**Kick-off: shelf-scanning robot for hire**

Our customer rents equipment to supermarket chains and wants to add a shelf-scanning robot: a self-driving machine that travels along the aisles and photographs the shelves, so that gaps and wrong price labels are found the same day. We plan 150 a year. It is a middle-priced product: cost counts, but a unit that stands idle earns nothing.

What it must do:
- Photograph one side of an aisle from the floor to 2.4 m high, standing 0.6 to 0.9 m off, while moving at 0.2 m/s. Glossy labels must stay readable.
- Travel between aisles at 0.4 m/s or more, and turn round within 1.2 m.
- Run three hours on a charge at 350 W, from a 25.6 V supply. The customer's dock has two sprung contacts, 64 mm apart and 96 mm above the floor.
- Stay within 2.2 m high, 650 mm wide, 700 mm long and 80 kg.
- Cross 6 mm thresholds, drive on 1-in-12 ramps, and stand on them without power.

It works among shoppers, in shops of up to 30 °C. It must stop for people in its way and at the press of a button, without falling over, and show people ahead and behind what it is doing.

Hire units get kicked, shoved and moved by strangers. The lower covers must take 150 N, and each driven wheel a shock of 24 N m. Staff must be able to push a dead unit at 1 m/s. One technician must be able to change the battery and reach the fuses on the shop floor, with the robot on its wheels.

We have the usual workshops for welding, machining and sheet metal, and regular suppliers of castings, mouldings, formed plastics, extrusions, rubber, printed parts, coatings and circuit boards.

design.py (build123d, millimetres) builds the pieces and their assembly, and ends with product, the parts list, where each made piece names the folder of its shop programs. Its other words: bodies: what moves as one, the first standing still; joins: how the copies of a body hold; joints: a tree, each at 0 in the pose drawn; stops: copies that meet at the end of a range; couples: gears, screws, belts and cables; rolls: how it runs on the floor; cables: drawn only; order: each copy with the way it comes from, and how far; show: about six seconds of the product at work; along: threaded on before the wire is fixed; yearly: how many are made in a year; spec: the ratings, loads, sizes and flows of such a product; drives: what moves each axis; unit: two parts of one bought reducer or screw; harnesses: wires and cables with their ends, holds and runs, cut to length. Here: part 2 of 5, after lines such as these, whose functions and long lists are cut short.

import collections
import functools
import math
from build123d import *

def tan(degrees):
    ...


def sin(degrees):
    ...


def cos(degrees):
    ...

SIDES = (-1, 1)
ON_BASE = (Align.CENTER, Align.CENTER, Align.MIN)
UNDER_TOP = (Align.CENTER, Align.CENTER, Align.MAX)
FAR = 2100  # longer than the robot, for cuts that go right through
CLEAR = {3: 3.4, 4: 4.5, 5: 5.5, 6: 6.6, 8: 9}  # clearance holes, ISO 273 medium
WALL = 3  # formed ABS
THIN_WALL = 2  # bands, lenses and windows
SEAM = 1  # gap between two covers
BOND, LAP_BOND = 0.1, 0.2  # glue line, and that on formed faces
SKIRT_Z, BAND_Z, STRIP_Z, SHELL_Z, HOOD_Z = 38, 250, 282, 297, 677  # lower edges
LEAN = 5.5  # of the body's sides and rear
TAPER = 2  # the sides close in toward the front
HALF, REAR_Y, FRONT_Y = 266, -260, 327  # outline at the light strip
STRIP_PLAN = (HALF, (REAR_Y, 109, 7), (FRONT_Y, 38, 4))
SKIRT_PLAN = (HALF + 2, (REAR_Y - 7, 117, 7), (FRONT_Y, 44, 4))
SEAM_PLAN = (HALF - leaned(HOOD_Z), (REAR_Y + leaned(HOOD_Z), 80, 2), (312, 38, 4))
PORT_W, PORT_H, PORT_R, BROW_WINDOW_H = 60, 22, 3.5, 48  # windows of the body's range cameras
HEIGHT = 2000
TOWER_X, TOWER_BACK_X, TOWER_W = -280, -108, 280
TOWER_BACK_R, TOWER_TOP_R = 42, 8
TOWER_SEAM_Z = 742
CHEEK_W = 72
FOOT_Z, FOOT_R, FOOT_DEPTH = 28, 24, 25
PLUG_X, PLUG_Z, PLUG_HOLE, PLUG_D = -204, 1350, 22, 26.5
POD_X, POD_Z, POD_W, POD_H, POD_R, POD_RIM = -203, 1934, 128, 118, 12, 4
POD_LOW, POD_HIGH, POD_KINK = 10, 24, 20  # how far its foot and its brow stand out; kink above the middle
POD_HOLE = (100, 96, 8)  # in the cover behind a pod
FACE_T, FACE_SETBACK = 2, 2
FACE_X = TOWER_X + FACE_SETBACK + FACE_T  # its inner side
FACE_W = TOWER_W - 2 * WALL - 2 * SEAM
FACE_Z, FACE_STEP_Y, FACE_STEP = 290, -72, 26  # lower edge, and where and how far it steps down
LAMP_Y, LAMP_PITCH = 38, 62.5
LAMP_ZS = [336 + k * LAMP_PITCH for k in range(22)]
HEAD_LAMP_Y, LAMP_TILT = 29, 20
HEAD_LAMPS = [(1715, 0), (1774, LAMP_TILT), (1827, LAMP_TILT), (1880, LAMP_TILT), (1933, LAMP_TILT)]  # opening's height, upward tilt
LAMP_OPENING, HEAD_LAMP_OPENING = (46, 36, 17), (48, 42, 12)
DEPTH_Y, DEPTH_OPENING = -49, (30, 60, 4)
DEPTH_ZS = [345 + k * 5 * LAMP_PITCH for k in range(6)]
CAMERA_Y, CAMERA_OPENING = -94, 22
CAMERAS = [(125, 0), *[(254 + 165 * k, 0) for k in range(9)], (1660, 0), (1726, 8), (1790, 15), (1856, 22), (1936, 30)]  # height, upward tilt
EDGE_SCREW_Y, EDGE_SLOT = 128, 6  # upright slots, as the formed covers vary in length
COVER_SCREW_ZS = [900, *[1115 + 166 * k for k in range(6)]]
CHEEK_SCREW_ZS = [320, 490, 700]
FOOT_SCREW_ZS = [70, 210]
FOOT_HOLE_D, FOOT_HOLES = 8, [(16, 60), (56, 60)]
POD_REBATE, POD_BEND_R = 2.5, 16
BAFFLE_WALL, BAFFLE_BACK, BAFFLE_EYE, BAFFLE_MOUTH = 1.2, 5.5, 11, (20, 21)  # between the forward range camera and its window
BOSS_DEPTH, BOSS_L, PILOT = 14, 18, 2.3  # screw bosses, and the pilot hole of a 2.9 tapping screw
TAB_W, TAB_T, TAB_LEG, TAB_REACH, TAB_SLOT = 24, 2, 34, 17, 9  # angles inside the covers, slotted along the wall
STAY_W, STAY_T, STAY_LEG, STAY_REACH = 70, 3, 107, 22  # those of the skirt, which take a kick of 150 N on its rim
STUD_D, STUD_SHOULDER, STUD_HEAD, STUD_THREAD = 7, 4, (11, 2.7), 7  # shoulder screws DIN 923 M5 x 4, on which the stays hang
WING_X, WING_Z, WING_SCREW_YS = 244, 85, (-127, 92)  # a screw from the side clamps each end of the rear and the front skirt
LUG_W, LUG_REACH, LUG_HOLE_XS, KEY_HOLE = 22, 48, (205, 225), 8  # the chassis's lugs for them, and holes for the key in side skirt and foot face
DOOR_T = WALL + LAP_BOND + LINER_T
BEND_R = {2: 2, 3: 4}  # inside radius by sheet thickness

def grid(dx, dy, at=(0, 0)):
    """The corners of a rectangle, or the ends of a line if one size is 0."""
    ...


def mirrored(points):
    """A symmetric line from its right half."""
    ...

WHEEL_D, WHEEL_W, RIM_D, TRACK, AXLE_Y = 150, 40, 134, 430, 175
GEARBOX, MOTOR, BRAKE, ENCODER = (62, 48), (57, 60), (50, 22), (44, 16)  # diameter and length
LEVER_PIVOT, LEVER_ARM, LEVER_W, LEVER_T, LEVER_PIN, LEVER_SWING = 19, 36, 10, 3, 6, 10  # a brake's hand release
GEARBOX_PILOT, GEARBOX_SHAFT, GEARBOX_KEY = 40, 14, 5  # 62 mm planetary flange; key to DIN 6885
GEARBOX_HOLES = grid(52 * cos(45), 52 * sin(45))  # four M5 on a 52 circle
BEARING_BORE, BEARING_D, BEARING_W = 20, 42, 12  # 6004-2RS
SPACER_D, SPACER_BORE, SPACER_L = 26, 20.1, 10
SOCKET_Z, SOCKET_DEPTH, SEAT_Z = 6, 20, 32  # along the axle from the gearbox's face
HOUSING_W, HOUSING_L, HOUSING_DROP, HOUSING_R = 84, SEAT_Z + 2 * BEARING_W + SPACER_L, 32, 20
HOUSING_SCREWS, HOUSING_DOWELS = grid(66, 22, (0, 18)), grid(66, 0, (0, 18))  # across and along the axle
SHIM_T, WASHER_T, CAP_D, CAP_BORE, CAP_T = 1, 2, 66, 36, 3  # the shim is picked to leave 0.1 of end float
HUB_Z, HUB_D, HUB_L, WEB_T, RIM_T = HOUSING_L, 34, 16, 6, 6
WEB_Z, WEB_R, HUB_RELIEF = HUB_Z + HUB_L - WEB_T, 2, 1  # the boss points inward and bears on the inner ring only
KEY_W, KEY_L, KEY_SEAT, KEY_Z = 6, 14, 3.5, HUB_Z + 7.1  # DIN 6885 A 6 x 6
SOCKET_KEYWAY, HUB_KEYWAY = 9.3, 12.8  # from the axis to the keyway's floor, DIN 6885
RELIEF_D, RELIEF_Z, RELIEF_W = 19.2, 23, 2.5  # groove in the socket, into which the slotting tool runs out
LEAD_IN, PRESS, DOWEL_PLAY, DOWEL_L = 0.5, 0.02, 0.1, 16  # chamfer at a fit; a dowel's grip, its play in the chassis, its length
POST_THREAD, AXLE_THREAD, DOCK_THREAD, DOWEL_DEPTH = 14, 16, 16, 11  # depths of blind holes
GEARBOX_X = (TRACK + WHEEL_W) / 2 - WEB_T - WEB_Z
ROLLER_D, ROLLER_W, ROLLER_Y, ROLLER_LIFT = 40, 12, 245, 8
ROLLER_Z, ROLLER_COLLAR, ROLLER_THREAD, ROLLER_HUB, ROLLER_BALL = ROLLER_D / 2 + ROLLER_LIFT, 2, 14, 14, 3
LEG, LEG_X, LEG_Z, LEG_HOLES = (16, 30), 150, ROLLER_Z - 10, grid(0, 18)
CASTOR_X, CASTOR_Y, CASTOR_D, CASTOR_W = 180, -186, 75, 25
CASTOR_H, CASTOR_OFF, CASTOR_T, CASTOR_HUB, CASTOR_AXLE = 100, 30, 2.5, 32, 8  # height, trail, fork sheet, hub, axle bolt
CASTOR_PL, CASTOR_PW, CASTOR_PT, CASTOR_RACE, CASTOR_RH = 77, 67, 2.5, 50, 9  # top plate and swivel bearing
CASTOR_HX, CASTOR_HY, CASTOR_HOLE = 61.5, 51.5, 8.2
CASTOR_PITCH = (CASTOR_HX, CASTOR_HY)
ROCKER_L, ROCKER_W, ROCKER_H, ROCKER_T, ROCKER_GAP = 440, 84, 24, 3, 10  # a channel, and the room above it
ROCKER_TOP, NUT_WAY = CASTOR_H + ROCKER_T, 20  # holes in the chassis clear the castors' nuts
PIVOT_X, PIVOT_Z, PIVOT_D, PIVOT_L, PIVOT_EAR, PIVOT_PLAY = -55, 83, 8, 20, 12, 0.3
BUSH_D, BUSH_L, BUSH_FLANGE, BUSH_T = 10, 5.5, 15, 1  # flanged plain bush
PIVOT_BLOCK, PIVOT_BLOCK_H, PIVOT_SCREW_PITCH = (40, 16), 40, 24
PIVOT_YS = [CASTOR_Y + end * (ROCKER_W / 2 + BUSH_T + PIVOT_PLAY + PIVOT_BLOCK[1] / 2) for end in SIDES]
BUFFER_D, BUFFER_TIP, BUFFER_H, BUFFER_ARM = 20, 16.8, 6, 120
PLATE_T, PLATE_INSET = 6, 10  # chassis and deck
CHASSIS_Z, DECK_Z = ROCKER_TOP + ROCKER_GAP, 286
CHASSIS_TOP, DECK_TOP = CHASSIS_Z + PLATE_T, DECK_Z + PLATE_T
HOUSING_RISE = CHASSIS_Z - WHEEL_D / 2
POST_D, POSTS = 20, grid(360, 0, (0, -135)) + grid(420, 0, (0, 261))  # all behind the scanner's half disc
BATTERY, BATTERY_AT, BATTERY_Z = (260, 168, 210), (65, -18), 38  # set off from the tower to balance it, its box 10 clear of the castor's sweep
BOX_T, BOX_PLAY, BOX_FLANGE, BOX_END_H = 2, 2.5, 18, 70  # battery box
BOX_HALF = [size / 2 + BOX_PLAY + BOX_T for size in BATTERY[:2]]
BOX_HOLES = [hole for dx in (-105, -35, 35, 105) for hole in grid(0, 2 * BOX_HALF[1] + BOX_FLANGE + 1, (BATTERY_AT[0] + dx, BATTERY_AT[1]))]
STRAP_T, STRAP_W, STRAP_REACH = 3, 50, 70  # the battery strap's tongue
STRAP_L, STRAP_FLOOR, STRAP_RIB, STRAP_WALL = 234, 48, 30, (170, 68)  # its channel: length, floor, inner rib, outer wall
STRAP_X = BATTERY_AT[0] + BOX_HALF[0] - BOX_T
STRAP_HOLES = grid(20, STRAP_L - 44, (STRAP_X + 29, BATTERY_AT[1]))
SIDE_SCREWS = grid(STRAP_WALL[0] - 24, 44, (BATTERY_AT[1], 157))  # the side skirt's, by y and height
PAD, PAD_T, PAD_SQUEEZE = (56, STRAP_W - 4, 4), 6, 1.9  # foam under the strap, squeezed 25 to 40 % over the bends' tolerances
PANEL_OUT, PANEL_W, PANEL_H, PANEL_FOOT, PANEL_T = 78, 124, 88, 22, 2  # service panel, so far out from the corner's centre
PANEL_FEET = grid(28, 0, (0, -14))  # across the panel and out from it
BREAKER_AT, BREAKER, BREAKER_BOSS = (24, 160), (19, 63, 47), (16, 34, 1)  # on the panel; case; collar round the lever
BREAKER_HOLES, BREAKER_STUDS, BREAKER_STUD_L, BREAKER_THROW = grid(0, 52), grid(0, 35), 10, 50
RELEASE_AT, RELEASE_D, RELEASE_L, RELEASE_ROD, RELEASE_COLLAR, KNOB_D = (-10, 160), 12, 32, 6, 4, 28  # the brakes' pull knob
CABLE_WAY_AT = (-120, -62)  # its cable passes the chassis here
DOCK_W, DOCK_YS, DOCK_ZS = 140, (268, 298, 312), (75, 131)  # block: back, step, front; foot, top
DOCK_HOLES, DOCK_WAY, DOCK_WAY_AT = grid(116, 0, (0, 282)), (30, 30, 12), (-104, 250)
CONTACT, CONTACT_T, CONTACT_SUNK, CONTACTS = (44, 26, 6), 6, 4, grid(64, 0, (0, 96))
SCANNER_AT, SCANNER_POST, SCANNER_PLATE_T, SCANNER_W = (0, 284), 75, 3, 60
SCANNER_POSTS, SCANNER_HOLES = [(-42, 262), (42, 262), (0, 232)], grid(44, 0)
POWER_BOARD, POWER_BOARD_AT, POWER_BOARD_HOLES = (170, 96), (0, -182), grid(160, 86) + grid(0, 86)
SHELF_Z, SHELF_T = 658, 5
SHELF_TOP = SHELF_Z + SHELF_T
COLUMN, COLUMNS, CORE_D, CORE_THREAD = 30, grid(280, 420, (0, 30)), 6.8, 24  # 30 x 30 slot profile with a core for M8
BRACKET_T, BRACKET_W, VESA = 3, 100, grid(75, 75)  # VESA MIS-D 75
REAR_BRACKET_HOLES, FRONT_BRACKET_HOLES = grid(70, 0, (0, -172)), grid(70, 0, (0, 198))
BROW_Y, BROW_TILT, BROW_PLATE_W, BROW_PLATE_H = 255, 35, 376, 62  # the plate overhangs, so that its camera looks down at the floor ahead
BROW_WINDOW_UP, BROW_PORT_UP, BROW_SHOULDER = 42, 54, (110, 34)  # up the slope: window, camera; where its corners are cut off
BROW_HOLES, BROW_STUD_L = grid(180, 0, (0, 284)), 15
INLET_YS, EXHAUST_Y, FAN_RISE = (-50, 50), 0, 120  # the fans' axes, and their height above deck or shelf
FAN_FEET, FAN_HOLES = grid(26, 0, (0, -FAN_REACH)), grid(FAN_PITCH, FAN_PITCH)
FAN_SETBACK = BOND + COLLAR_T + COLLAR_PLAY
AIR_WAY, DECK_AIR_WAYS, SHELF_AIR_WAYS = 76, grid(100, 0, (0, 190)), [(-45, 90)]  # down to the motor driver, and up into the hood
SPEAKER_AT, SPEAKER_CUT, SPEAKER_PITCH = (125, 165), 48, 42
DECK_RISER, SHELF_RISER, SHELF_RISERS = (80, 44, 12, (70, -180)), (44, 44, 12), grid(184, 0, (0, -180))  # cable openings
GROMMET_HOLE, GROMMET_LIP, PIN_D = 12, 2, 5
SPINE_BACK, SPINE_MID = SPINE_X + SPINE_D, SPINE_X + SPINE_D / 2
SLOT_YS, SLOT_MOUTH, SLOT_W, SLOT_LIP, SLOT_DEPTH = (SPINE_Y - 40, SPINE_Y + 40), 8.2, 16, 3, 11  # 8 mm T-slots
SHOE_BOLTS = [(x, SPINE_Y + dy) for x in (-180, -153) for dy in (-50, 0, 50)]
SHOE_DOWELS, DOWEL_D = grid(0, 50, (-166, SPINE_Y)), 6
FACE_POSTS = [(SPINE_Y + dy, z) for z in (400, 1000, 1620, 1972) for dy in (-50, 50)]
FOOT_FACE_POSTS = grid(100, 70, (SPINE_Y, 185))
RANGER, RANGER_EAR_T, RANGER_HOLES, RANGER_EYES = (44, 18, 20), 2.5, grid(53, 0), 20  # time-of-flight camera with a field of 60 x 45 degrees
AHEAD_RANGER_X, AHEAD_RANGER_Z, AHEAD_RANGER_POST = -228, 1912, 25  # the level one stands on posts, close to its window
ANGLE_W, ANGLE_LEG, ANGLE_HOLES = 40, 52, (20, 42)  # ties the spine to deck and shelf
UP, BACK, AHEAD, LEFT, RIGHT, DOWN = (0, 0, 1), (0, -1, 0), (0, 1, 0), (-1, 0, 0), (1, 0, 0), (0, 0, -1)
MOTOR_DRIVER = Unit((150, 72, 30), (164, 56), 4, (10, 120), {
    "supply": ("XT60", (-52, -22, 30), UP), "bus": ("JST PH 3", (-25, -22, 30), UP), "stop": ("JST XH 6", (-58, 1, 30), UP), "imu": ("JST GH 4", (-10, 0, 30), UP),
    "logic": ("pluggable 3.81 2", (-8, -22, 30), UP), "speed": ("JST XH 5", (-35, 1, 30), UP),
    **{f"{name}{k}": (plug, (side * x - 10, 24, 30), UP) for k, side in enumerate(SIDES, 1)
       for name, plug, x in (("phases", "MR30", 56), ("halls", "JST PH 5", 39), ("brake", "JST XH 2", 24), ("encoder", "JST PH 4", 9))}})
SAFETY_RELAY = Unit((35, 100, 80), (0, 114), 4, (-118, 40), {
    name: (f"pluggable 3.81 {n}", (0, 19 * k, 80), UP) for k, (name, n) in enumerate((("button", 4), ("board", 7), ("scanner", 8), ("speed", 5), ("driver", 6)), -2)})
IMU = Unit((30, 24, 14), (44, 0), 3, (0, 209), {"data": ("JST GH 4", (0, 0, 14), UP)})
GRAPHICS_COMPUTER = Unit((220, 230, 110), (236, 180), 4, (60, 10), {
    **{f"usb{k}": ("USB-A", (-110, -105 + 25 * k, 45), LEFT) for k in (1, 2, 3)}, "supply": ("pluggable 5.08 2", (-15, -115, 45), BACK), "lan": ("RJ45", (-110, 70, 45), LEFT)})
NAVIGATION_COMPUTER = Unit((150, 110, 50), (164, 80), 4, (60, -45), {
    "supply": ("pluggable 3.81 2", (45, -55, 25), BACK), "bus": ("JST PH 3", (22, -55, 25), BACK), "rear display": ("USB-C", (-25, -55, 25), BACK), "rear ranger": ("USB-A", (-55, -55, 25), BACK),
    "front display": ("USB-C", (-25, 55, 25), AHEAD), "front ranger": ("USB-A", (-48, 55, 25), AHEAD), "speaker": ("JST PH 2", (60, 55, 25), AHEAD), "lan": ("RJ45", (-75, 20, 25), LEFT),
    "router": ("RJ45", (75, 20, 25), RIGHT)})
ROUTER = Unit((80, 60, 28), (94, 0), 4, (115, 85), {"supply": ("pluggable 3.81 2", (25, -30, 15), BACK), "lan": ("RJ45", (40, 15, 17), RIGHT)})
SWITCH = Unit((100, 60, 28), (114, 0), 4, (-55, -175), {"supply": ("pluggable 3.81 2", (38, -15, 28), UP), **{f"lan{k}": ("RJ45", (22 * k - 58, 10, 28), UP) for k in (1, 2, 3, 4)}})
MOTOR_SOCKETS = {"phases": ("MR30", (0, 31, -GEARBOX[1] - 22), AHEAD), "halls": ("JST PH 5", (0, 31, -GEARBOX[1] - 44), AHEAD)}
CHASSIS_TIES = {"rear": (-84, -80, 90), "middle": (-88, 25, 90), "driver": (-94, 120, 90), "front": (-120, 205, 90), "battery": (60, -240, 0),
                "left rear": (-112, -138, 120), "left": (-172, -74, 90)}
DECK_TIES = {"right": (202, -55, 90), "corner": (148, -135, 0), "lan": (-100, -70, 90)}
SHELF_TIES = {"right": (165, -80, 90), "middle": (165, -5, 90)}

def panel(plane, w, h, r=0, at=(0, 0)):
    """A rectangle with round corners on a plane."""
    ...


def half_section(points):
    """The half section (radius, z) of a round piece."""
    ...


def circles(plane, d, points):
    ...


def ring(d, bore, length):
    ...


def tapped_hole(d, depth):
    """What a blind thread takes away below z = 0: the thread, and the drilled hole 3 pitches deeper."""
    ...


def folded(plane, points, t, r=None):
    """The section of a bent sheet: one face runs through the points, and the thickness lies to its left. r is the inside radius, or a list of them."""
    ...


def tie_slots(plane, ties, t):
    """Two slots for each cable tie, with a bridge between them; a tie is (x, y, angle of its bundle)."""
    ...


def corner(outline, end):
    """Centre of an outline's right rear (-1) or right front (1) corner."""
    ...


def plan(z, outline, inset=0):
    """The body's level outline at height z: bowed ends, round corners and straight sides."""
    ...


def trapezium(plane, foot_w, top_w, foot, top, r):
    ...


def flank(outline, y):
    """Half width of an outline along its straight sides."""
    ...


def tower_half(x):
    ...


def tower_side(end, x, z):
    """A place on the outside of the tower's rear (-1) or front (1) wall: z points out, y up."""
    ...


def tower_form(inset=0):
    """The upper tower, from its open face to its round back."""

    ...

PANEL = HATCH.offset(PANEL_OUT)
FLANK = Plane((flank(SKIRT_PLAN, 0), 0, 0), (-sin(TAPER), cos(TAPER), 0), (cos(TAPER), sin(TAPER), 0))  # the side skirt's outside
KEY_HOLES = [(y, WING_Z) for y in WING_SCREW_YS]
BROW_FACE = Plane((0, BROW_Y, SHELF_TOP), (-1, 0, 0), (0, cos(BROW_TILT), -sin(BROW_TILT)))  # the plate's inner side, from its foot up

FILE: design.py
def make_brow_plate():
    """The floor and the overhanging wall of the recess in the front."""
    slope, (crown, shoulder) = BROW_PLATE_H / cos(BROW_TILT), BROW_SHOULDER
    with BuildSketch(Plane.XY.offset(SHELF_TOP)) as beyond:
        Rectangle(FAR, FAR)
        add(plan(0, shell_plan(SHELF_TOP), WALL + SEAM), mode=Mode.SUBTRACT)
    with BuildPart() as plate:
        section = [(BROW_Y + slope * sin(BROW_TILT), SHELF_TOP + BROW_PLATE_H), (BROW_Y, SHELF_TOP), (FRONT_Y, SHELF_TOP)]
        extrude(folded(Plane.YZ, section, TAB_T), BROW_PLATE_W / 2, both=True)
        extrude(beyond.sketch, TAB_T, mode=Mode.SUBTRACT)
        with BuildSketch(BROW_FACE):
            Polygon((crown, slope), (BROW_PLATE_W / 2, shoulder), (BROW_PLATE_W / 2, slope), align=None)
            mirror(about=Plane.YZ)
            with Locations((0, BROW_WINDOW_UP)):
                RectangleRounded(PORT_W, BROW_WINDOW_H, PORT_R)
        extrude(amount=TAB_T, dir=BROW_FACE.z_dir, mode=Mode.SUBTRACT)
        extrude(circles(Plane.XY.offset(SHELF_TOP), 5, BROW_HOLES), TAB_T, mode=Mode.SUBTRACT)
    return plate.part


# ---------------------------------------------------------------- tower covers
def plug_hole():
    with BuildSketch(tower_side(-1, PLUG_X, PLUG_Z)) as hole:
        Circle(PLUG_HOLE / 2)
    return hole.sketch


def pod_hole(end):
    return panel(Plane((POD_X, end * tower_half(POD_X), POD_Z), (1, 0, 0), (0, end, 0)), *POD_HOLE)


def make_tower_cover():
    with BuildPart() as cover:
        add(tower_form())
        add(tower_form(WALL), mode=Mode.SUBTRACT)
        for hole in (plug_hole(), pod_hole(-1), pod_hole(1)):
            extrude(hole, 3 * WALL, both=True, mode=Mode.SUBTRACT)
    return cover.part


def make_tower_cheek():
    with BuildPart() as cheek:
        extrude(panel(Plane.XY, CHEEK_W, TOWER_SEAM_Z - SEAM - STRIP_Z, 1), -WALL)
    return cheek.part


def foot_form(inset=0, depth=FOOT_DEPTH, top=BAND_Z):
    def section(x):
        w, rise = 2 * (tower_half(x) - inset), TOWER_W / 2 - tower_half(x) + inset
        return trapezium(Plane((x, 0, 0), (0, -1, 0), (1, 0, 0)), w, w, -top, -FOOT_Z - rise, FOOT_R - rise)

    with BuildPart() as form:
        loft([section(TOWER_X), section(TOWER_X + depth)], ruled=True)
    return form.part


def make_foot_cover():
    with BuildPart() as cover:
        add(foot_form())
        add(foot_form(WALL), mode=Mode.SUBTRACT)
    return cover.part


def boss_section():
    wall = [(tower_half(FACE_X + x) - WALL - BOND - EDGE_SCREW_Y, -x) for x in (BOSS_DEPTH, 0)]
    return [(-6, 0), (-6, -BOSS_DEPTH), *wall]


def make_cover_boss():
    """A length of bevelled strip, bonded inside the tower's covers for a screw of the face."""
    with BuildPart() as boss:
        with BuildSketch():
            Polygon(*boss_section(), align=None)
        extrude(amount=BOSS_L / 2, both=True)
        extrude(circles(Plane.XZ, PILOT, [(0, 0)]), FAR, both=True, mode=Mode.SUBTRACT)
    return boss.part


FACE_PLANE = Plane.YZ.offset(FACE_X)


def stepped_edge(z, drop):
    return [(-FACE_W / 2, z - drop), (FACE_STEP_Y - 10, z - drop), (FACE_STEP_Y, z), (FACE_W / 2, z)]


def edge_screws(zs):
    return [(end * EDGE_SCREW_Y, z) for end in SIDES for z in zs]


def edge_slots(zs):
    with BuildSketch(FACE_PLANE) as slots, Locations(*edge_screws(zs)):
        SlotOverall(EDGE_SLOT, CLEAR[3], rotation=90)
    return slots.sketch


def make_tower_face():
    top = HEIGHT - WALL - SEAM
    with BuildPart() as face:
        with BuildSketch(FACE_PLANE) as outline:
            Polygon(*stepped_edge(FACE_Z, FACE_STEP), (FACE_W / 2, top), (-FACE_W / 2, top), align=None)
            fillet(outline.vertices(), TOWER_TOP_R - WALL - SEAM)
            with Locations(*[(LAMP_Y, z) for z in LAMP_ZS]):
                RectangleRounded(*LAMP_OPENING, mode=Mode.SUBTRACT)
            with Locations(*[(HEAD_LAMP_Y + side * LAMP_PITCH / 2, z) for side in SIDES for z, _ in HEAD_LAMPS]):
                RectangleRounded(*HEAD_LAMP_OPENING, mode=Mode.SUBTRACT)
            with Locations(*[(DEPTH_Y, z) for z in DEPTH_ZS]):
                RectangleRounded(*DEPTH_OPENING, mode=Mode.SUBTRACT)
            for z, tilt in CAMERAS[2:]:
                with Locations((CAMERA_Y, z + tilt / 6)):
                    RectangleRounded(CAMERA_OPENING, CAMERA_OPENING + 2 + tilt * 2 / 3, 9, mode=Mode.SUBTRACT)
        extrude(amount=-FACE_T)
        extrude(edge_slots(CHEEK_SCREW_ZS + COVER_SCREW_ZS), FAR, both=True, mode=Mode.SUBTRACT)
        extrude(circles(FACE_PLANE, CLEAR[4], FACE_POSTS), FAR, both=True, mode=Mode.SUBTRACT)
    return face.part


def make_foot_face():
    low = FOOT_Z + WALL + SEAM
    with BuildPart() as face:
        with BuildSketch(FACE_PLANE) as outline:
            Polygon((-FACE_W / 2, low), (FACE_W / 2, low), *stepped_edge(BAND_Z + 2, 10)[::-1], align=None)
            fillet(outline.vertices().sort_by(Axis.Y)[2:], 4)
            fillet(outline.vertices().sort_by(Axis.Y)[:2], FOOT_R - WALL - SEAM)
            with Locations((CAMERA_Y, CAMERAS[0][0])):
                RectangleRounded(CAMERA_OPENING, CAMERA_OPENING + 2, 9, mode=Mode.SUBTRACT)
        extrude(amount=-FACE_T)
        extrude(edge_slots(FOOT_SCREW_ZS), FAR, both=True, mode=Mode.SUBTRACT)
        extrude(circles(FACE_PLANE, FOOT_HOLE_D, FOOT_HOLES), FAR, both=True, mode=Mode.SUBTRACT)
        extrude(circles(FACE_PLANE, KEY_HOLE, KEY_HOLES), FAR, both=True, mode=Mode.SUBTRACT)
        extrude(circles(FACE_PLANE, CLEAR[4], FOOT_FACE_POSTS), FAR, both=True, mode=Mode.SUBTRACT)
    return face.part


def pod_profile(sunk, reach):
    """The pod's kinked front as (up, out), sunk below its rim."""
    slope = (POD_HIGH - POD_LOW) / (POD_H / 2 - POD_KINK)
    return [(-reach, POD_LOW - sunk), (POD_KINK, POD_LOW - sunk), (reach, POD_LOW - sunk + (reach - POD_KINK) * slope)]


def make_head_pod():
    def before(sunk):
        with BuildSketch(Plane.YZ) as air:
            with BuildLine():
                front = FilletPolyline(*pod_profile(sunk, POD_H), radius=POD_BEND_R + THIN_WALL)
                Polyline(front @ 1, (POD_H, POD_H), (-POD_H, POD_H), front @ 0)
            make_face()
        return air.sketch

    w, h, r = POD_HOLE
    with BuildPart() as rebate:
        extrude(panel(Plane.XY, POD_W - 2 * POD_RIM, POD_H - 2 * POD_RIM, POD_R - POD_RIM), POD_H)
        extrude(before(POD_REBATE + BOND), POD_W, both=True, mode=Mode.INTERSECT)
    with BuildPart() as pod:
        extrude(panel(Plane.XY.offset(LAP_BOND), POD_W, POD_H, POD_R), POD_H / 2)
        extrude(before(0), POD_W, both=True, mode=Mode.SUBTRACT)
        add(rebate.part, mode=Mode.SUBTRACT)
        extrude(panel(Plane.XY.offset(LAP_BOND), w - 1, h - 1, r), -WALL)  # spigot
        extrude(panel(Plane.XY.offset(THIN_WALL), POD_W - 14, POD_H - 14, POD_R - 6), POD_H, mode=Mode.SUBTRACT)
        extrude(panel(Plane.XY, w - 5, h - 5, r - 2), POD_H, both=True, mode=Mode.SUBTRACT)
    return pod.part


def make_head_window():
    with BuildPart() as window:
        extrude(folded(Plane.YZ, pod_profile(POD_REBATE, POD_H / 2 - POD_RIM - 0.3), THIN_WALL, POD_BEND_R), POD_W / 2 - POD_RIM - 0.3, both=True)
        fillet(window.edges().filter_by(lambda e: abs(e.length - THIN_WALL) < 1e-3), POD_R - POD_RIM + 0.5)
    return window.part


def make_head_baffle():
    """Sits in the front pod's corner, against the window. Two flared tunnels keep the level range camera's emitter, and the other camera, from its lens."""
    (w, h, r), (mouth_w, mouth_h) = POD_HOLE, BAFFLE_MOUTH
    x, y = POD_X - AHEAD_RANGER_X, AHEAD_RANGER_Z - POD_Z
    back, front = Plane.XY.offset(-BAFFLE_BACK), Plane.XY.offset(POD_LOW - POD_REBATE - BOND)
    with BuildPart() as baffle:
        with BuildSketch(back):
            RectangleRounded(w - 5 - 2 * LAP_BOND, h - 5 - 2 * LAP_BOND, r - 2)
            with Locations((x - mouth_w / 2 - BAFFLE_WALL, y + mouth_h + 1.5 * BAFFLE_WALL)):
                Rectangle(w, h, align=(Align.MIN, Align.MAX), mode=Mode.INTERSECT)
        extrude(amount=BAFFLE_BACK + front.origin.Z)
        for side in SIDES:
            loft([panel(back, BAFFLE_EYE, BAFFLE_EYE, 2, (x, y + side * RANGER_EYES / 2)),
                  panel(front, mouth_w, mouth_h, 2, (x, y + side * (mouth_h + BAFFLE_WALL) / 2))], mode=Mode.SUBTRACT)
    return baffle.part


def make_hole_plug():
    with BuildPart() as plug:
        r = PLUG_HOLE / 2
        revolve(half_section([(0, 2), (r, 2), (PLUG_D / 2, 0.6), (PLUG_D / 2, 0), (r - 0.1, 0), (r - 0.1, -WALL - 0.1), (r + 0.4, -WALL - 0.1), (r - 0.6, -7), (r - 1.2, -7), (r - 1.2, 0), (0, 0)]), Axis.Z)
        with Locations(Rot(0, 0, 0), Rot(0, 0, 60), Rot(0, 0, 120)):
            Box(PLUG_D, 3, 7, align=UNDER_TOP, mode=Mode.SUBTRACT)
    return plug.part


# ---------------------------------------------------------------- where the covers are fastened
def shell_plan(z):
    share = (z - SHELL_Z) / (HOOD_Z - SEAM - SHELL_Z)
    mix = lambda a, b: a + (b - a) * share
    return (mix(STRIP_PLAN[0], SEAM_PLAN[0]), *[tuple(map(mix, a, b)) for a, b in zip(STRIP_PLAN[1:], SEAM_PLAN[1:])])


def on_side(outline, side, y, z, wall=WALL):
    """A place on the glue line inside a cover's side; its y points out."""
    return Location((side * (flank(outline, y) - wall - 2 * BOND), y, z), side * (TAPER - 90))


def on_end(outline, end, x, z, w=TAB_W, wall=WALL):
    """A place on the glue line inside a cover's bowed end; its y points out."""
    y, r, bow = outline[1 if end < 0 else 2]
    radius = corner(outline, end)[0] / sin(bow) + r
    return Location((0, y - end * radius, z), 90 - end * (90 + math.degrees(x / radius))) * Pos(0, radius - wall - BOND - w * w / (8 * radius))


def tab_holes(tabs, reach=TAB_REACH):
    return [tuple((tab * Pos(0, -reach)).position)[:2] for tab in tabs]


HANGING = Rot(0, 180, 0)
STAY_Z = CHASSIS_Z - STUD_SHOULDER
REAR_STAYS = [on_end(SKIRT_PLAN, -1, x, STAY_Z, STAY_W) for x in (-115, 5, 115)]
FRONT_STAYS = [on_end(SKIRT_PLAN, 1, x, STAY_Z, STAY_W) for x in (-162, 162)]
SHELL_TAB_Z = SHELF_TOP + TAB_T
REAR_SHELL_TABS = [on_end(shell_plan(SHELL_TAB_Z), -1, x, SHELL_TAB_Z) * HANGING for x in (-50, 50)]
FRONT_SHELL_TABS = [on_side(shell_plan(SHELL_TAB_Z), side, 230, SHELL_TAB_Z) * HANGING for side in SIDES]
SIDE_SHELL_TABS = [on_side(shell_plan(SHELL_TAB_Z), 1, y, SHELL_TAB_Z) * HANGING for y in (-75, 75)]
LAPPED = 2 * WALL + LAP_BOND  # a shell and its diffuser
REAR_PIN_TABS = [on_end(shell_plan(DECK_TOP), -1, x, DECK_TOP, wall=LAPPED) for x in (-70, 70)]
FRONT_PIN_TABS = [on_side(shell_plan(DECK_TOP), side, 230, DECK_TOP, LAPPED) for side in SIDES]
SIDE_PIN_TABS = [on_side(shell_plan(DECK_TOP), 1, y, DECK_TOP, LAPPED) for y in (-90, 90)]
SKIRT_STUDS = tab_holes(REAR_STAYS + FRONT_STAYS, STAY_REACH)
LUG_SCREWS = [(side * x, y) for side in SIDES for x in LUG_HOLE_XS for y in WING_SCREW_YS]
SHELL_SCREWS = tab_holes(REAR_SHELL_TABS + FRONT_SHELL_TABS + SIDE_SHELL_TABS)
HOOD_TABS = [on_side(SEAM_PLAN, side, y, HOOD_Z) for side, y in ((-1, 180), (1, 180), (1, -115))]


def fan_stand(y, z):
    """Where a fan's bracket stands on deck or shelf, along the right side; its y points out."""
    return Location((flank(shell_plan(z), y) - WALL - FAN_SETBACK, y, z), TAPER - 90)


def fan_feet(*brackets):
    return [tuple((at * Pos(*hole)).position)[:2] for at in brackets for hole in FAN_FEET]


INLET_BRACKETS, EXHAUST_BRACKET = [fan_stand(y, DECK_TOP) for y in INLET_YS], fan_stand(EXHAUST_Y, SHELF_TOP)


def unit_holes(*units):
    return [hole for unit in units for hole in grid(*unit.pitch, unit.at)]


def under_drives(points):
    return [(side * (GEARBOX_X + along), AXLE_Y + across) for side in SIDES for across, along in points]


CASTOR_HOLES = [hole for side in SIDES for hole in grid(*CASTOR_PITCH, (side * CASTOR_X, CASTOR_Y))]
PIVOT_SCREWS = [hole for y in PIVOT_YS for hole in grid(PIVOT_SCREW_PITCH, 0, (PIVOT_X, y))]
LEG_SCREWS = [(side * LEG_X + x, ROLLER_Y + y) for side in SIDES for x, y in LEG_HOLES]
PANEL_SCREWS = [tuple(PANEL.from_local_coords((across, 0, out)))[:2] for across, out in PANEL_FEET]
ANGLE_FEET = [(SPINE_BACK + d, SLOT_YS[1]) for d in ANGLE_HOLES]
CHASSIS_TAPS = {3: unit_holes(IMU) + [(x + POWER_BOARD_AT[0], y + POWER_BOARD_AT[1]) for x, y in POWER_BOARD_HOLES], 4: unit_holes(MOTOR_DRIVER, SAFETY_RELAY) + PANEL_SCREWS,
                5: BOX_HOLES + STRAP_HOLES + SCANNER_POSTS + SKIRT_STUDS + LUG_SCREWS}
CHASSIS_DOWELS = under_drives(HOUSING_DOWELS) + SHOE_DOWELS
DECK_TAPS = {4: unit_holes(GRAPHICS_COMPUTER, SWITCH) + fan_feet(*INLET_BRACKETS), 5: ANGLE_FEET}
DECK_PINS = tab_holes(REAR_PIN_TABS + FRONT_PIN_TABS + SIDE_PIN_TABS)
SHELF_TAPS = {3: grid(SPEAKER_PITCH, SPEAKER_PITCH, SPEAKER_AT), 5: SHELL_SCREWS + ANGLE_FEET,
              4: unit_holes(NAVIGATION_COMPUTER, ROUTER) + fan_feet(EXHAUST_BRACKET) + FRONT_BRACKET_HOLES + REAR_BRACKET_HOLES}

# ---------------------------------------------------------------- base
def make_chassis():
    top = Plane.XY.offset(CHASSIS_TOP)
    with BuildPart() as chassis:
        extrude(plan(CHASSIS_Z, SKIRT_PLAN, WALL + STAY_T + BEND_R[STAY_T] + SEAM), PLATE_T)
        with BuildSketch(top):
            with Locations((BATTERY_AT[0] - BATTERY[0] / 2 - BOX_PLAY, BATTERY_AT[1])):  # battery bay, open to the right
                RectangleRounded(2 * HALF, BATTERY[1] + 2 * BOX_PLAY, 8, align=(Align.MIN, Align.CENTER))
            with Locations(*CASTOR_HOLES):
                Circle(NUT_WAY / 2)
            with Locations(*[Location((side * (CASTOR_X + CASTOR_HX / 2), CASTOR_Y - CASTOR_HY / 2), 45 * side) for side in SIDES]):
                Rectangle(NUT_WAY, NUT_WAY, align=(Align.CENTER, Align.MAX))
            with Locations(*grid(TRACK + 50, 0, (0, AXLE_Y))):  # wheels
                RectangleRounded(WHEEL_W + 58, WHEEL_D - 4, 6)
            with Locations((0, AXLE_Y)):  # motor plugs
                RectangleRounded(190, 30, 8)
            with Locations((0, DOCK_YS[1] + 20)):
                RectangleRounded(DOCK_W + 8, 41, 3)
            with Locations(DOCK_WAY_AT, CABLE_WAY_AT):
                RectangleRounded(*DOCK_WAY)
            with Locations((TOWER_X, -85)):  # camera rail
                RectangleRounded(184, 66, 6)
            with Locations((TOWER_X, -10)):
                RectangleRounded(2 * FOOT_DEPTH + 12, TOWER_W - 12, 3)
        extrude(amount=-PLATE_T, mode=Mode.SUBTRACT)
        for d, points in (*CHASSIS_TAPS.items(), (DOWEL_D + DOWEL_PLAY, CHASSIS_DOWELS), (CLEAR[5], DOCK_HOLES),
                          (CLEAR[6], POSTS + PIVOT_SCREWS + LEG_SCREWS + under_drives(HOUSING_SCREWS)), (CLEAR[8], SHOE_BOLTS)):
            extrude(circles(top, d, points), FAR, both=True, mode=Mode.SUBTRACT)
        extrude(tie_slots(top, CHASSIS_TIES.values(), PLATE_T), -PLATE_T, mode=Mode.SUBTRACT)
    return chassis.part


def make_deck_post():
    length = DECK_Z - CHASSIS_TOP
    with BuildPart() as post:
        Cylinder(POST_D / 2, length, align=ON_BASE)
        chamfer(post.edges().filter_by(GeomType.CIRCLE), LEAD_IN)
        with Locations(Rot(180, 0, 0), Pos(0, 0, length)):
            add(tapped_hole(6, POST_THREAD), mode=Mode.SUBTRACT)
    return post.part


def make_battery_box():
    """A trough that stays under the chassis and braces its bay. The battery slides out of it to the right, with the robot on its wheels."""
    (half_x, half_y), floor = BOX_HALF, BATTERY_Z - BOX_T
    relief = BOX_T + BEND_R[BOX_T] + 1
    with BuildPart() as box:
        sides = [(half_y, floor), (half_y, CHASSIS_Z - BOX_T), (half_y + BOX_FLANGE, CHASSIS_Z - BOX_T)]
        extrude(folded(Plane.YZ, mirrored(sides), BOX_T), half_x - relief, both=True)
        extrude(folded(Plane.XZ, [(-half_x, floor + BOX_END_H), (-half_x, floor), (0, floor)], BOX_T), half_y - relief, both=True)
        extrude(circles(Plane((-BATTERY_AT[0], -BATTERY_AT[1], 0)), CLEAR[5], BOX_HOLES), FAR, both=True, mode=Mode.SUBTRACT)
    return box.part


def make_battery_strap():
    """A channel that ties the chassis across the bay's mouth. Its tongue holds the battery in and down, and its outer wall carries the side skirt."""
    top, (wall_w, wall_h) = BATTERY_Z + BATTERY[2] + PAD_T - PAD_SQUEEZE, STRAP_WALL
    inner = Plane((STRAP_X, BATTERY_AT[1], CHASSIS_TOP), RIGHT, BACK)
    outer = Plane(FLANK.from_local_coords((BATTERY_AT[1], CHASSIS_TOP, -DOOR_T)), FLANK.z_dir, -FLANK.x_dir)
    with BuildPart() as strap:
        extrude(folded(inner, [(0, STRAP_RIB), (0, 0), (STRAP_FLOOR, 0)], STRAP_T), STRAP_L / 2, both=True)
        extrude(folded(inner, [(-STRAP_REACH, top - CHASSIS_TOP), (0, top - CHASSIS_TOP), (0, STRAP_RIB)], STRAP_T), STRAP_W / 2, both=True)
        extrude(folded(outer, [(-STRAP_FLOOR / 2, 0), (0, 0), (0, wall_h)], STRAP_T), wall_w / 2, both=True)
        extrude(circles(Plane.XY.offset(CHASSIS_TOP), CLEAR[5], STRAP_HOLES), STRAP_T, mode=Mode.SUBTRACT)
        extrude(circles(FLANK.offset(-DOOR_T), 4, SIDE_SCREWS), -STRAP_T, mode=Mode.SUBTRACT)
    return strap.part


def make_battery_pad():
    with BuildPart() as pad:
        extrude(panel(Plane.XY, *PAD), PAD_T)
    return pad.part


def make_service_panel():
    """Stands behind the hatch, and carries the main switch and the brakes' pull knob."""
    w, h, r = BREAKER_BOSS
    with BuildPart() as plate:
        section = [(-PANEL_FOOT, CHASSIS_TOP), (0, CHASSIS_TOP), (0, CHASSIS_TOP + PANEL_H)]
        extrude(folded(Plane(PANEL.origin, PANEL.z_dir, -PANEL.x_dir), section, PANEL_T), PANEL_W / 2, both=True)
        with BuildSketch(PANEL):
            with Locations(BREAKER_AT):
                RectangleRounded(w + SEAM, h + SEAM, r)
                with Locations(*BREAKER_HOLES):
                    Circle(CLEAR[3] / 2)
            with Locations(RELEASE_AT):
                Circle((RELEASE_D + SEAM / 2) / 2)
        extrude(amount=-PANEL_T, mode=Mode.SUBTRACT)
        extrude(circles(Plane.XY.offset(CHASSIS_TOP), CLEAR[4], PANEL_SCREWS), PANEL_T, mode=Mode.SUBTRACT)
    return plate.part


DOCK_FRONT = Plane.XZ.offset(-DOCK_YS[2])


def make_dock_block():
    (back, step, front), (foot, top) = DOCK_YS, DOCK_ZS
    with BuildPart() as block:
        with BuildSketch(Plane.YZ):
            Polygon((back, foot), (front, foot), (front, top), (step, top), (step, CHASSIS_Z), (back, CHASSIS_Z), align=None)
        extrude(amount=DOCK_W / 2, both=True)
        for at in CONTACTS:
            extrude(contact_pocket(at), CONTACT_SUNK, mode=Mode.SUBTRACT)
        extrude(circles(DOCK_FRONT, CLEAR[5], CONTACTS), FAR, both=True, mode=Mode.SUBTRACT)
        with Locations(*[(x, y, CHASSIS_Z) for x, y in DOCK_HOLES]):
            add(tapped_hole(5, DOCK_THREAD), mode=Mode.SUBTRACT)
    return block.part


def contact_pocket(at):
    return panel(DOCK_FRONT, CONTACT[0] + 0.4, CONTACT[1] + 0.4, CONTACT[2], at)


def make_dock_contact():
    with BuildPart() as contact:
        extrude(panel(Plane.XY, *CONTACT), CONTACT_T)
        Hole(5 / 2)
    return contact.part


def make_scanner_plate():
    with BuildPart() as plate:
        with BuildSketch() as outline:
            Polygon(*mirrored([(14, -62), (52, -30), (52, 0), (32, 30)]), align=None)
            fillet(outline.vertices(), 6)
        extrude(amount=SCANNER_PLATE_T)
        extrude(circles(Plane((-SCANNER_AT[0], -SCANNER_AT[1], 0)), CLEAR[5], SCANNER_POSTS), FAR, both=True, mode=Mode.SUBTRACT)
        extrude(circles(Plane.XY, CLEAR[3], SCANNER_HOLES), FAR, both=True, mode=Mode.SUBTRACT)
    return plate.part


# ---------------------------------------------------------------- wheel drive: z runs out along the axle, y up
def housing_outline():
    with BuildSketch() as outline:
        with Locations((0, -HOUSING_DROP)):
            Rectangle(HOUSING_W, HOUSING_DROP + HOUSING_RISE, align=(Align.CENTER, Align.MIN))
        fillet(outline.vertices().group_by(Axis.Y)[0], HOUSING_R)
    return outline.sketch


def make_bearing_housing():
    pilot, seat, shoulder = GEARBOX_PILOT / 2, BEARING_D / 2, SEAT_Z - SHIM_T  # both bores H7
    with BuildPart() as housing:
        extrude(housing_outline(), HOUSING_L)
        bore = [(0, 0), (pilot + LEAD_IN, 0), (pilot, LEAD_IN), (pilot, shoulder), (seat, shoulder), (seat, HOUSING_L - LEAD_IN), (seat + LEAD_IN, HOUSING_L), (0, HOUSING_L)]
        revolve(half_section(bore), Axis.Z, mode=Mode.SUBTRACT)
        extrude(circles(Plane.XY, CLEAR[5], GEARBOX_HOLES), FAR, both=True, mode=Mode.SUBTRACT)
        with Locations(*[Location((x, HOUSING_RISE, z), (-90, 0, 0)) for x, z in HOUSING_SCREWS]):
            add(tapped_hole(6, POST_THREAD), mode=Mode.SUBTRACT)
        for d, depth in ((DOWEL_D - PRESS, DOWEL_DEPTH), (DOWEL_D - 0.2, DOWEL_DEPTH + 1)):
            extrude(circles(Plane.XZ.offset(-HOUSING_RISE), d, HOUSING_DOWELS), depth, mode=Mode.SUBTRACT)
    return housing.part


def axle_profile():
    """Outside of the axle as (radius, z), from the wheel's end to the socket; the seat is k6."""
    seat, end = (BEARING_BORE + 0.01) / 2, HUB_Z + HUB_L - 0.5
    return [(seat - 0.02 - LEAD_IN, end), (seat - 0.02, end - LEAD_IN), (seat - 0.02, HOUSING_L), (seat, HOUSING_L - 1), (seat, SEAT_Z), (SPACER_D / 2, SEAT_Z), (SPACER_D / 2, SOCKET_Z)]


def axle_keyway():
    with BuildSketch(Plane.YZ.offset(BEARING_BORE / 2 - KEY_SEAT)) as keyway:
        with Locations((0, KEY_Z)):
            SlotOverall(KEY_L, KEY_W, rotation=90)
    return keyway.sketch


def make_axle():
    bore, outside, floor = GEARBOX_SHAFT / 2, axle_profile(), SOCKET_Z + SOCKET_DEPTH
    relief = [(bore, RELIEF_Z), (RELIEF_D / 2, RELIEF_Z), (RELIEF_D / 2, RELIEF_Z + RELIEF_W), (bore, RELIEF_Z + RELIEF_W)]
    socket = [(bore + LEAD_IN, SOCKET_Z), (bore, SOCKET_Z + LEAD_IN), *relief, (bore, floor), (0, floor)]
    with BuildPart() as axle:
        revolve(half_section([(0, outside[0][1]), *outside, *socket]), Axis.Z)
        extrude(keyway(GEARBOX_KEY, SOCKET_KEYWAY, SOCKET_Z), RELIEF_Z - SOCKET_Z, mode=Mode.SUBTRACT)
        extrude(axle_keyway(), KEY_W, mode=Mode.SUBTRACT)
        with Locations((0, 0, outside[0][1])):
            add(tapped_hole(8, AXLE_THREAD), mode=Mode.SUBTRACT)
    return axle.part


def keyway(w, reach, z):
    return panel(Plane.XY.offset(z), reach, w, 0, (reach / 2, 0))


def make_axle_spacer():
    return ring(SPACER_D, SPACER_BORE, SPACER_L)


def make_bearing_cap():
    with BuildPart() as cap:
        add(ring(CAP_D, CAP_BORE, CAP_T))
        extrude(circles(Plane.XY, CLEAR[5], GEARBOX_HOLES), FAR, both=True, mode=Mode.SUBTRACT)
    return cap.part


RIM_ZS = (WEB_Z + WEB_T - WHEEL_W, WEB_Z + WEB_T)


def make_wheel_hub():
    """Dished, so that the tread runs over the bearings; its flat outside keeps the end screw 12 mm from the skirt."""
    bore, boss, rim, (edge, face) = BEARING_BORE / 2, HUB_D / 2, RIM_D / 2, RIM_ZS
    with BuildPart() as hub:
        revolve(half_section([(bore, HUB_Z + LEAD_IN), (bore + LEAD_IN, HUB_Z), (SPACER_D / 2, HUB_Z), (SPACER_D / 2, HUB_Z + HUB_RELIEF), (boss, HUB_Z + HUB_RELIEF),
                              (boss, WEB_Z), (rim - RIM_T, WEB_Z), (rim - RIM_T, edge), (rim, edge), (rim, face), (bore, face)]), Axis.Z)
        fillet(hub.edges().filter_by(GeomType.CIRCLE).filter_by_position(Axis.Z, WEB_Z - 1, WEB_Z + 1), WEB_R)
        extrude(keyway(KEY_W, HUB_KEYWAY, HUB_Z), HUB_L, mode=Mode.SUBTRACT)
    return hub.part


def make_tyre():
    with BuildPart() as tyre:
        with Locations((0, 0, RIM_ZS[0])):
            Cylinder(WHEEL_D / 2, WHEEL_W, align=ON_BASE)
        fillet(tyre.edges().filter_by(GeomType.CIRCLE), 4)
        Hole(RIM_D / 2)
    return tyre.part


def make_wheel_key():
    with BuildPart() as key:
        with BuildSketch(Plane.YZ):
            SlotOverall(KEY_L, KEY_W, rotation=90)
        extrude(amount=KEY_W)
    return key.part


def make_gearbox():
    d, length = GEARBOX
    with BuildPart() as case:
        Cylinder(d / 2, length, align=UNDER_TOP)
        Cylinder(GEARBOX_PILOT / 2 - 0.02, 4, align=ON_BASE)
        chamfer(case.edges().group_by(Axis.Z)[0] + case.edges().group_by(Axis.Z)[-1], LEAD_IN)
        Hole(GEARBOX_SHAFT / 2 + 0.03)
        extrude(circles(Plane.XY.offset(-length), d - 14, [(0, 0)]), length - 16, mode=Mode.SUBTRACT)
        extrude(circles(Plane.XY, 5, GEARBOX_HOLES), -13, mode=Mode.SUBTRACT)
    return case.part


def make_gearbox_shaft():
    with BuildPart() as shaft:
        r, end = GEARBOX_SHAFT / 2 - 0.01, SOCKET_Z + SOCKET_DEPTH - 2
        revolve(half_section([(0, MOTOR_Z + 8.1), (4.05, MOTOR_Z + 8.1), (4.05, MOTOR_Z + 0.1), (23, MOTOR_Z + 0.1), (23, -16.1), (r, -16.1), (r, end - LEAD_IN), (r - LEAD_IN, end), (0, end)]), Axis.Z)  # with the planet carrier
        with BuildSketch(Plane.YZ):
            with Locations((0, SOCKET_Z + 8.5)):
                SlotOverall(16, GEARBOX_KEY - 0.02, rotation=90)
        extrude(amount=SOCKET_KEYWAY - 0.3)
    return shaft.part


MOTOR_Z = -GEARBOX[1]
BRAKE_Z = MOTOR_Z - MOTOR[1]
ENCODER_Z = BRAKE_Z - BRAKE[1]


def can(size, z):
    """A round case on the motor's shaft, from z inward."""
    with BuildPart() as case:
        with Locations((0, 0, z)):
            Cylinder(size[0] / 2, size[1], align=UNDER_TOP)
        chamfer(case.edges().filter_by(GeomType.CIRCLE), 1)
        extrude(circles(Plane.XY, 8.06, [(0, 0)]), ENCODER_Z - 12, mode=Mode.SUBTRACT)
    return case.part


def make_motor_stator():
    with BuildPart() as stator:
        add(can(MOTOR, MOTOR_Z))
        extrude(panel(Plane.XZ.offset(-31), 20, 40, 3, (0, MOTOR_Z - 33)), 8)
        extrude(circles(Plane.XY.offset(BRAKE_Z), 29, [(0, 0)]), MOTOR[1] - 7, mode=Mode.SUBTRACT)
        add(socket_mouths(MOTOR_SOCKETS), mode=Mode.SUBTRACT)
    return stator.part


def make_motor_rotor():
    with BuildPart() as rotor:
        revolve(half_section([(0, MOTOR_Z + 8), (4, MOTOR_Z + 8), (4, MOTOR_Z - 7.1), (14, MOTOR_Z - 7.1), (14, BRAKE_Z + 0.1), (4, BRAKE_Z + 0.1), (4, ENCODER_Z - 10), (0, ENCODER_Z - 10)]), Axis.Z)
    return rotor.part


LEVER_SEATS = {side: Plane((-side * LEVER_PIVOT, 0, BRAKE_Z - BRAKE[1] / 2), (-side, 0, 0), UP) for side in SIDES}  # x along the lever


def make_motor_brake():
    """Its release lever goes into a seat on either side."""
    with BuildPart() as brake:
        add(can(BRAKE, BRAKE_Z))
        for seat in LEVER_SEATS.values():
            with BuildSketch(Plane(seat.origin, seat.x_dir, seat.y_dir)):
                Circle(LEVER_PIN / 2 + 0.03)
                with Locations(Rot(0, 0, 0), Rot(0, 0, LEVER_SWING)):
                    Rectangle(LEVER_ARM, LEVER_T + 0.06, align=(Align.MIN, Align.CENTER))
            extrude(amount=LEVER_W / 2 + 0.1, both=True, mode=Mode.SUBTRACT)
    return brake.part


def make_brake_lever():
    with BuildPart() as lever:
        Box(LEVER_ARM + LEVER_W / 2, LEVER_W, LEVER_T, align=(Align.MIN, Align.CENTER, Align.CENTER))
        Cylinder(LEVER_PIN / 2, LEVER_W, rotation=(90, 0, 0))
        extrude(circles(Plane.XY, 2, [(LEVER_ARM, 0)]), LEVER_T, both=True, mode=Mode.SUBTRACT)
    return lever.part


def make_release_sleeve():
    with BuildPart() as sleeve:
        extrude(hexagon(0, 17), RELEASE_COLLAR)
        Cylinder(RELEASE_D / 2, RELEASE_L, align=UNDER_TOP)
        extrude(circles(Plane.XY.offset(RELEASE_COLLAR), RELEASE_ROD + 0.1, [(0, 0)]), -RELEASE_L, mode=Mode.SUBTRACT)
    return sleeve.part


def make_release_knob():
    """Locks by a twist. Pulled out, it stands in the hatch's way, so the hatch only goes on with the brakes at work."""
    with BuildPart() as knob:
        extrude(circles(Plane.XY.offset(20), KNOB_D, [(0, 0)]), 9)
        fillet(knob.edges().filter_by(GeomType.CIRCLE), 3)
        extrude(circles(Plane.XY.offset(20), RELEASE_ROD, [(0, 0)]), RELEASE_COLLAR - RELEASE_L - 20)
    return knob.part


def make_motor_encoder():
    return can(ENCODER, ENCODER_Z)


# ---------------------------------------------------------------- anti-tip rollers
def make_roller_leg():
    with BuildPart() as leg:
        extrude(panel(Plane.XY.offset(LEG_Z), *LEG), CHASSIS_Z - LEG_Z)
        extrude(circles(Plane.YZ, 8, [(0, ROLLER_Z)]), FAR, both=True, mode=Mode.SUBTRACT)
        with Locations(*[(x, y, CHASSIS_Z) for x, y in LEG_HOLES]):
            add(tapped_hole(6, POST_THREAD), mode=Mode.SUBTRACT)
    return leg.part


def make_roller_stud():
    top = ROLLER_COLLAR + ROLLER_W
    with BuildPart() as stud:
        Cylinder(8 / 2, ROLLER_THREAD, align=UNDER_TOP)
        Cylinder(ROLLER_HUB / 2, top, align=ON_BASE)
        with Locations((0, 0, top - ROLLER_W / 2)):  # the row of balls
            Cylinder(ROLLER_HUB / 2 + ROLLER_BALL, ROLLER_BALL)
        extrude(hexagon(top, 5), -4, mode=Mode.SUBTRACT)
    return stud.part


def make_roller():
    with BuildPart() as roller:
        with Locations((0, 0, ROLLER_COLLAR)):
            Cylinder(ROLLER_D / 2, ROLLER_W, align=ON_BASE)
        fillet(roller.edges().filter_by(GeomType.CIRCLE), 2)
        Hole(ROLLER_HUB / 2 + 0.05)
        with Locations((0, 0, ROLLER_COLLAR + ROLLER_W / 2)):
            Cylinder(ROLLER_HUB / 2 + ROLLER_BALL + 0.05, ROLLER_BALL + 0.1, mode=Mode.SUBTRACT)
    return roller.part


# ---------------------------------------------------------------- castor rocker
def make_castor_rocker():
    edge, ear = ROCKER_TOP - ROCKER_H, PIVOT_Z - PIVOT_EAR
    with BuildPart() as rocker:
        extrude(folded(Plane.YZ, mirrored([(ROCKER_W / 2, ROCKER_TOP), (ROCKER_W / 2, ear)])[::-1], ROCKER_T), ROCKER_L / 2, both=True)
        with BuildSketch(Plane.XZ):  # the flanges end above the castors' wheels, but for an ear at the pivot
            with Locations((PIVOT_X, 0)):
                Polygon(*mirrored([(2 * PIVOT_EAR, ear), (3 * PIVOT_EAR, edge), (ROCKER_L, edge), (ROCKER_L, CHASSIS_Z)]), align=None)
                with Locations((0, PIVOT_Z)):
                    Circle((BUSH_D - PRESS) / 2, mode=Mode.SUBTRACT)
        extrude(amount=ROCKER_W, both=True, mode=Mode.INTERSECT)
        extrude(circles(Plane((0, -CASTOR_Y, 0)), CLEAR[8], CASTOR_HOLES), FAR, both=True, mode=Mode.SUBTRACT)
    return rocker.part


def make_pivot_block():
    with BuildPart() as block:
        extrude(panel(Plane.XY.offset(CHASSIS_Z), *PIVOT_BLOCK), -PIVOT_BLOCK_H)
        extrude(circles(Plane.XZ, PIVOT_D - PRESS, [(0, PIVOT_Z)]), FAR, both=True, mode=Mode.SUBTRACT)
        with Locations(*[(x, y, CHASSIS_Z) for x, y in grid(PIVOT_SCREW_PITCH, 0)]):
            add(tapped_hole(6, POST_THREAD), mode=Mode.SUBTRACT)
    return block.part


def make_pivot_bush():
    with BuildPart() as bush:
        Cylinder(BUSH_D / 2, BUSH_L - BUSH_T, align=UNDER_TOP)
        chamfer(bush.edges().sort_by(Axis.Z)[0], LEAD_IN)
        Cylinder(BUSH_FLANGE / 2, BUSH_T, align=ON_BASE)
        Hole(PIVOT_D / 2 + 0.03)
    return bush.part


def make_rocker_buffer():
    with BuildPart() as buffer:
        Cone(BUFFER_TIP / 2, BUFFER_D / 2, BUFFER_H, align=UNDER_TOP)
    return buffer.part


# ---------------------------------------------------------------- castor: its plate's top is z = 0, and the wheel trails to -x
def make_castor_plate():
    with BuildPart() as plate:
        with Locations((0, 0, -CASTOR_PT / 2)):
            Box(CASTOR_PL, CASTOR_PW, CASTOR_PT)
        fillet(plate.edges().filter_by(Axis.Z), 2.5 * CASTOR_PT)
        with GridLocations(CASTOR_HX, CASTOR_HY, 2, 2):
            Hole(CASTOR_HOLE / 2)
        with Locations((0, 0, -CASTOR_PT)):  # upper ball race
            Cone(0.36 * CASTOR_RACE, 0.46 * CASTOR_RACE, 0.45 * CASTOR_RH, rotation=(180, 0, 0), align=(Align.CENTER, Align.CENTER, Align.MIN))
        floor = CASTOR_PT + CASTOR_RH + CASTOR_T
        with Locations((0, 0, -floor / 2 - 0.2)):  # king pin, riveted under the fork
            Cylinder(CASTOR_AXLE / 2 + 1, floor + 0.4 - CASTOR_PT)
        with Locations((0, 0, -floor - 0.2)):
            Cone(0.8 * CASTOR_AXLE + 1, 0.6 * CASTOR_AXLE, 0.3 * CASTOR_AXLE, rotation=(180, 0, 0), align=(Align.CENTER, Align.CENTER, Align.MIN))
        Cylinder(0.8 * CASTOR_AXLE, CASTOR_PT, mode=Mode.SUBTRACT)  # the pin's head lies sunk in the plate
    return plate.part


def make_castor_fork():
    top, axle = -CASTOR_PT - CASTOR_RH, CASTOR_D / 2 - CASTOR_H
    with BuildPart() as fork:
        with BuildSketch(Plane.YZ):  # bent sheet: a crown and two legs
            with Locations((0, top - CASTOR_H)):
                RectangleRounded(CASTOR_HUB + 2 * CASTOR_T, 2 * CASTOR_H, 2.5 * CASTOR_T)
                RectangleRounded(CASTOR_HUB, 2 * CASTOR_H - 2 * CASTOR_T, 1.5 * CASTOR_T, mode=Mode.SUBTRACT)
        extrude(amount=2 * CASTOR_D, both=True)
        with BuildSketch(Plane.XZ):  # outline from the side
            with Locations((-CASTOR_OFF, axle)):
                Circle(1.3 * CASTOR_AXLE)
            with Locations((0, top - CASTOR_RH / 2)):
                Rectangle(CASTOR_RACE, CASTOR_RH)
            make_hull()
        extrude(amount=CASTOR_D, both=True, mode=Mode.INTERSECT)
        with Locations((0, 0, top)):  # lower ball race
            Cone(CASTOR_RACE / 2, 0.46 * CASTOR_RACE, 0.5 * CASTOR_RH, align=(Align.CENTER, Align.CENTER, Align.MIN))
        with Locations((0, 0, top)):
            Cylinder(CASTOR_AXLE / 2 + 1.1, 3 * CASTOR_RH, mode=Mode.SUBTRACT)
        with Locations(Location((-CASTOR_OFF, 0, axle), (90, 0, 0))):
            Cylinder(CASTOR_AXLE / 2, CASTOR_HUB + 2 * CASTOR_T + 1.6 * CASTOR_AXLE)
        for side in (-1, 1):  # bolt head and nut
            with BuildSketch(Plane((-CASTOR_OFF, side * (CASTOR_HUB / 2 + CASTOR_T), axle), (1, 0, 0), (0, side, 0))):
                RegularPolygon(0.8 * CASTOR_AXLE, 6, major_radius=False)
            extrude(amount=0.65 * CASTOR_AXLE)
    return fork.part


def make_castor_wheel():
    with BuildPart() as wheel:
        with Locations(Location((-CASTOR_OFF, 0, CASTOR_D / 2 - CASTOR_H), (90, 0, 0))):
            Cylinder(CASTOR_D / 2, CASTOR_W)
        fillet(wheel.edges().filter_by(GeomType.CIRCLE), 0.16 * CASTOR_W)
        for side in (-1, 1):
            with Locations(Location((-CASTOR_OFF, side * CASTOR_W / 2, CASTOR_D / 2 - CASTOR_H), (90, 0, 0))):
                Cylinder(0.38 * CASTOR_D, 0.06 * CASTOR_W, mode=Mode.SUBTRACT)  # the rim lies in from the tread
                Cylinder(0.33 * CASTOR_D, 0.6 * CASTOR_W, mode=Mode.SUBTRACT)
        with Locations(Location((-CASTOR_OFF, 0, CASTOR_D / 2 - CASTOR_H), (90, 0, 0))):
            Cylinder(0.9 * CASTOR_AXLE + 2, CASTOR_HUB - 0.4)
            Cylinder(CASTOR_AXLE / 2 + 0.1, 2 * CASTOR_HUB, mode=Mode.SUBTRACT)
    return wheel.part


# ---------------------------------------------------------------- body frame
def tower_bay(z):
    """Cut-out in deck and shelf for the tower, with a cable way on each side of the angle's tongue, and a finger that backs each cheek."""
    edge, deep, half = SPINE_BACK + 1, SPINE_BACK + 62, TOWER_W / 2 + 2
    tongue = [SLOT_YS[1] + side * (ANGLE_W / 2 + 6) for side in SIDES]
    cheek = TOWER_X + CHEEK_W
    inner = tower_half(cheek) - WALL - SEAM / 2
    front = [(deep, 122), (cheek - 12, 122), (cheek - 12, inner), (cheek + 6, inner), (cheek + 6, half), (TOWER_X - 20, half)]
    with BuildSketch(Plane.XY.offset(z)) as bay:
        Polygon(*[(x, -y) for x, y in front[::-1]], (deep, tongue[0]), (edge, tongue[0]), (edge, tongue[1]), (deep, tongue[1]), *front, align=None)
        fillet(bay.vertices(), 4)
    return bay.sketch


def make_deck():
    top = Plane.XY.offset(DECK_TOP)
    with BuildPart() as deck:
        extrude(plan(DECK_Z, STRIP_PLAN, PLATE_INSET), PLATE_T)
        for opening in (tower_bay(DECK_TOP), panel(top, *DECK_RISER), tie_slots(top, DECK_TIES.values(), PLATE_T)):
            extrude(opening, -PLATE_T, mode=Mode.SUBTRACT)
        for d, points in (*DECK_TAPS.items(), (PIN_D - PRESS, DECK_PINS), (CLEAR[6], POSTS), (CLEAR[8], COLUMNS), (AIR_WAY, DECK_AIR_WAYS)):
            extrude(circles(top, d, points), FAR, both=True, mode=Mode.SUBTRACT)
    return deck.part


def make_shelf():
    top = Plane.XY.offset(SHELF_TOP)
    with BuildPart() as shelf:
        extrude(plan(SHELF_Z, shell_plan(SHELF_TOP), PLATE_INSET), SHELF_T)
        for opening in (tower_bay(SHELF_TOP), *[panel(top, *SHELF_RISER, at) for at in SHELF_RISERS], tie_slots(top, SHELF_TIES.values(), SHELF_T)):
            extrude(opening, -SHELF_T, mode=Mode.SUBTRACT)
        for d, points in (*SHELF_TAPS.items(), (GROMMET_HOLE, tab_holes(HOOD_TABS)), (CLEAR[5], BROW_HOLES), (CLEAR[8], COLUMNS), (AIR_WAY, SHELF_AIR_WAYS), (SPEAKER_CUT, [SPEAKER_AT])):
            extrude(circles(top, d, points), FAR, both=True, mode=Mode.SUBTRACT)
    return shelf.part


def column_section():
    half = COLUMN / 2
    with BuildSketch() as section:
        RectangleRounded(COLUMN, COLUMN, 2)
        with PolarLocations(0, 4):
            Polygon(*mirrored([(4, 6), (8, 10), (8, half - 2.2), (SLOT_MOUTH / 2, half - 2.2), (SLOT_MOUTH / 2, half)]), align=None, mode=Mode.SUBTRACT)
        Circle(CORE_D / 2, mode=Mode.SUBTRACT)
    return section.sketch


def make_frame_column():
    length = SHELF_Z - DECK_TOP
    with BuildPart() as column:
        extrude(column_section(), length)
        for z in (0, length - CORE_THREAD):
            extrude(circles(Plane.XY.offset(z), 8, [(0, 0)]), CORE_THREAD, mode=Mode.SUBTRACT)
    return column.part


def make_spine_angle():
    with BuildPart() as angle:
        extrude(folded(Plane.XZ, [(0, ANGLE_LEG), (0, 0), (ANGLE_LEG, 0)], BRACKET_T), ANGLE_W / 2, both=True)
        extrude(circles(Plane.XY, CLEAR[5], [(d, 0) for d in ANGLE_HOLES]), FAR, both=True, mode=Mode.SUBTRACT)
        extrude(circles(Plane.YZ, CLEAR[5], [(0, d) for d in ANGLE_HOLES]), FAR, both=True, mode=Mode.SUBTRACT)
    return angle.part


FAN_FACE = Plane((0, -FAN_RISE * tan(LEAN), FAN_RISE), RIGHT, (0, -cos(LEAN), -sin(LEAN)))  # a bracket's outer face, on the fan's axis: z points in, y up
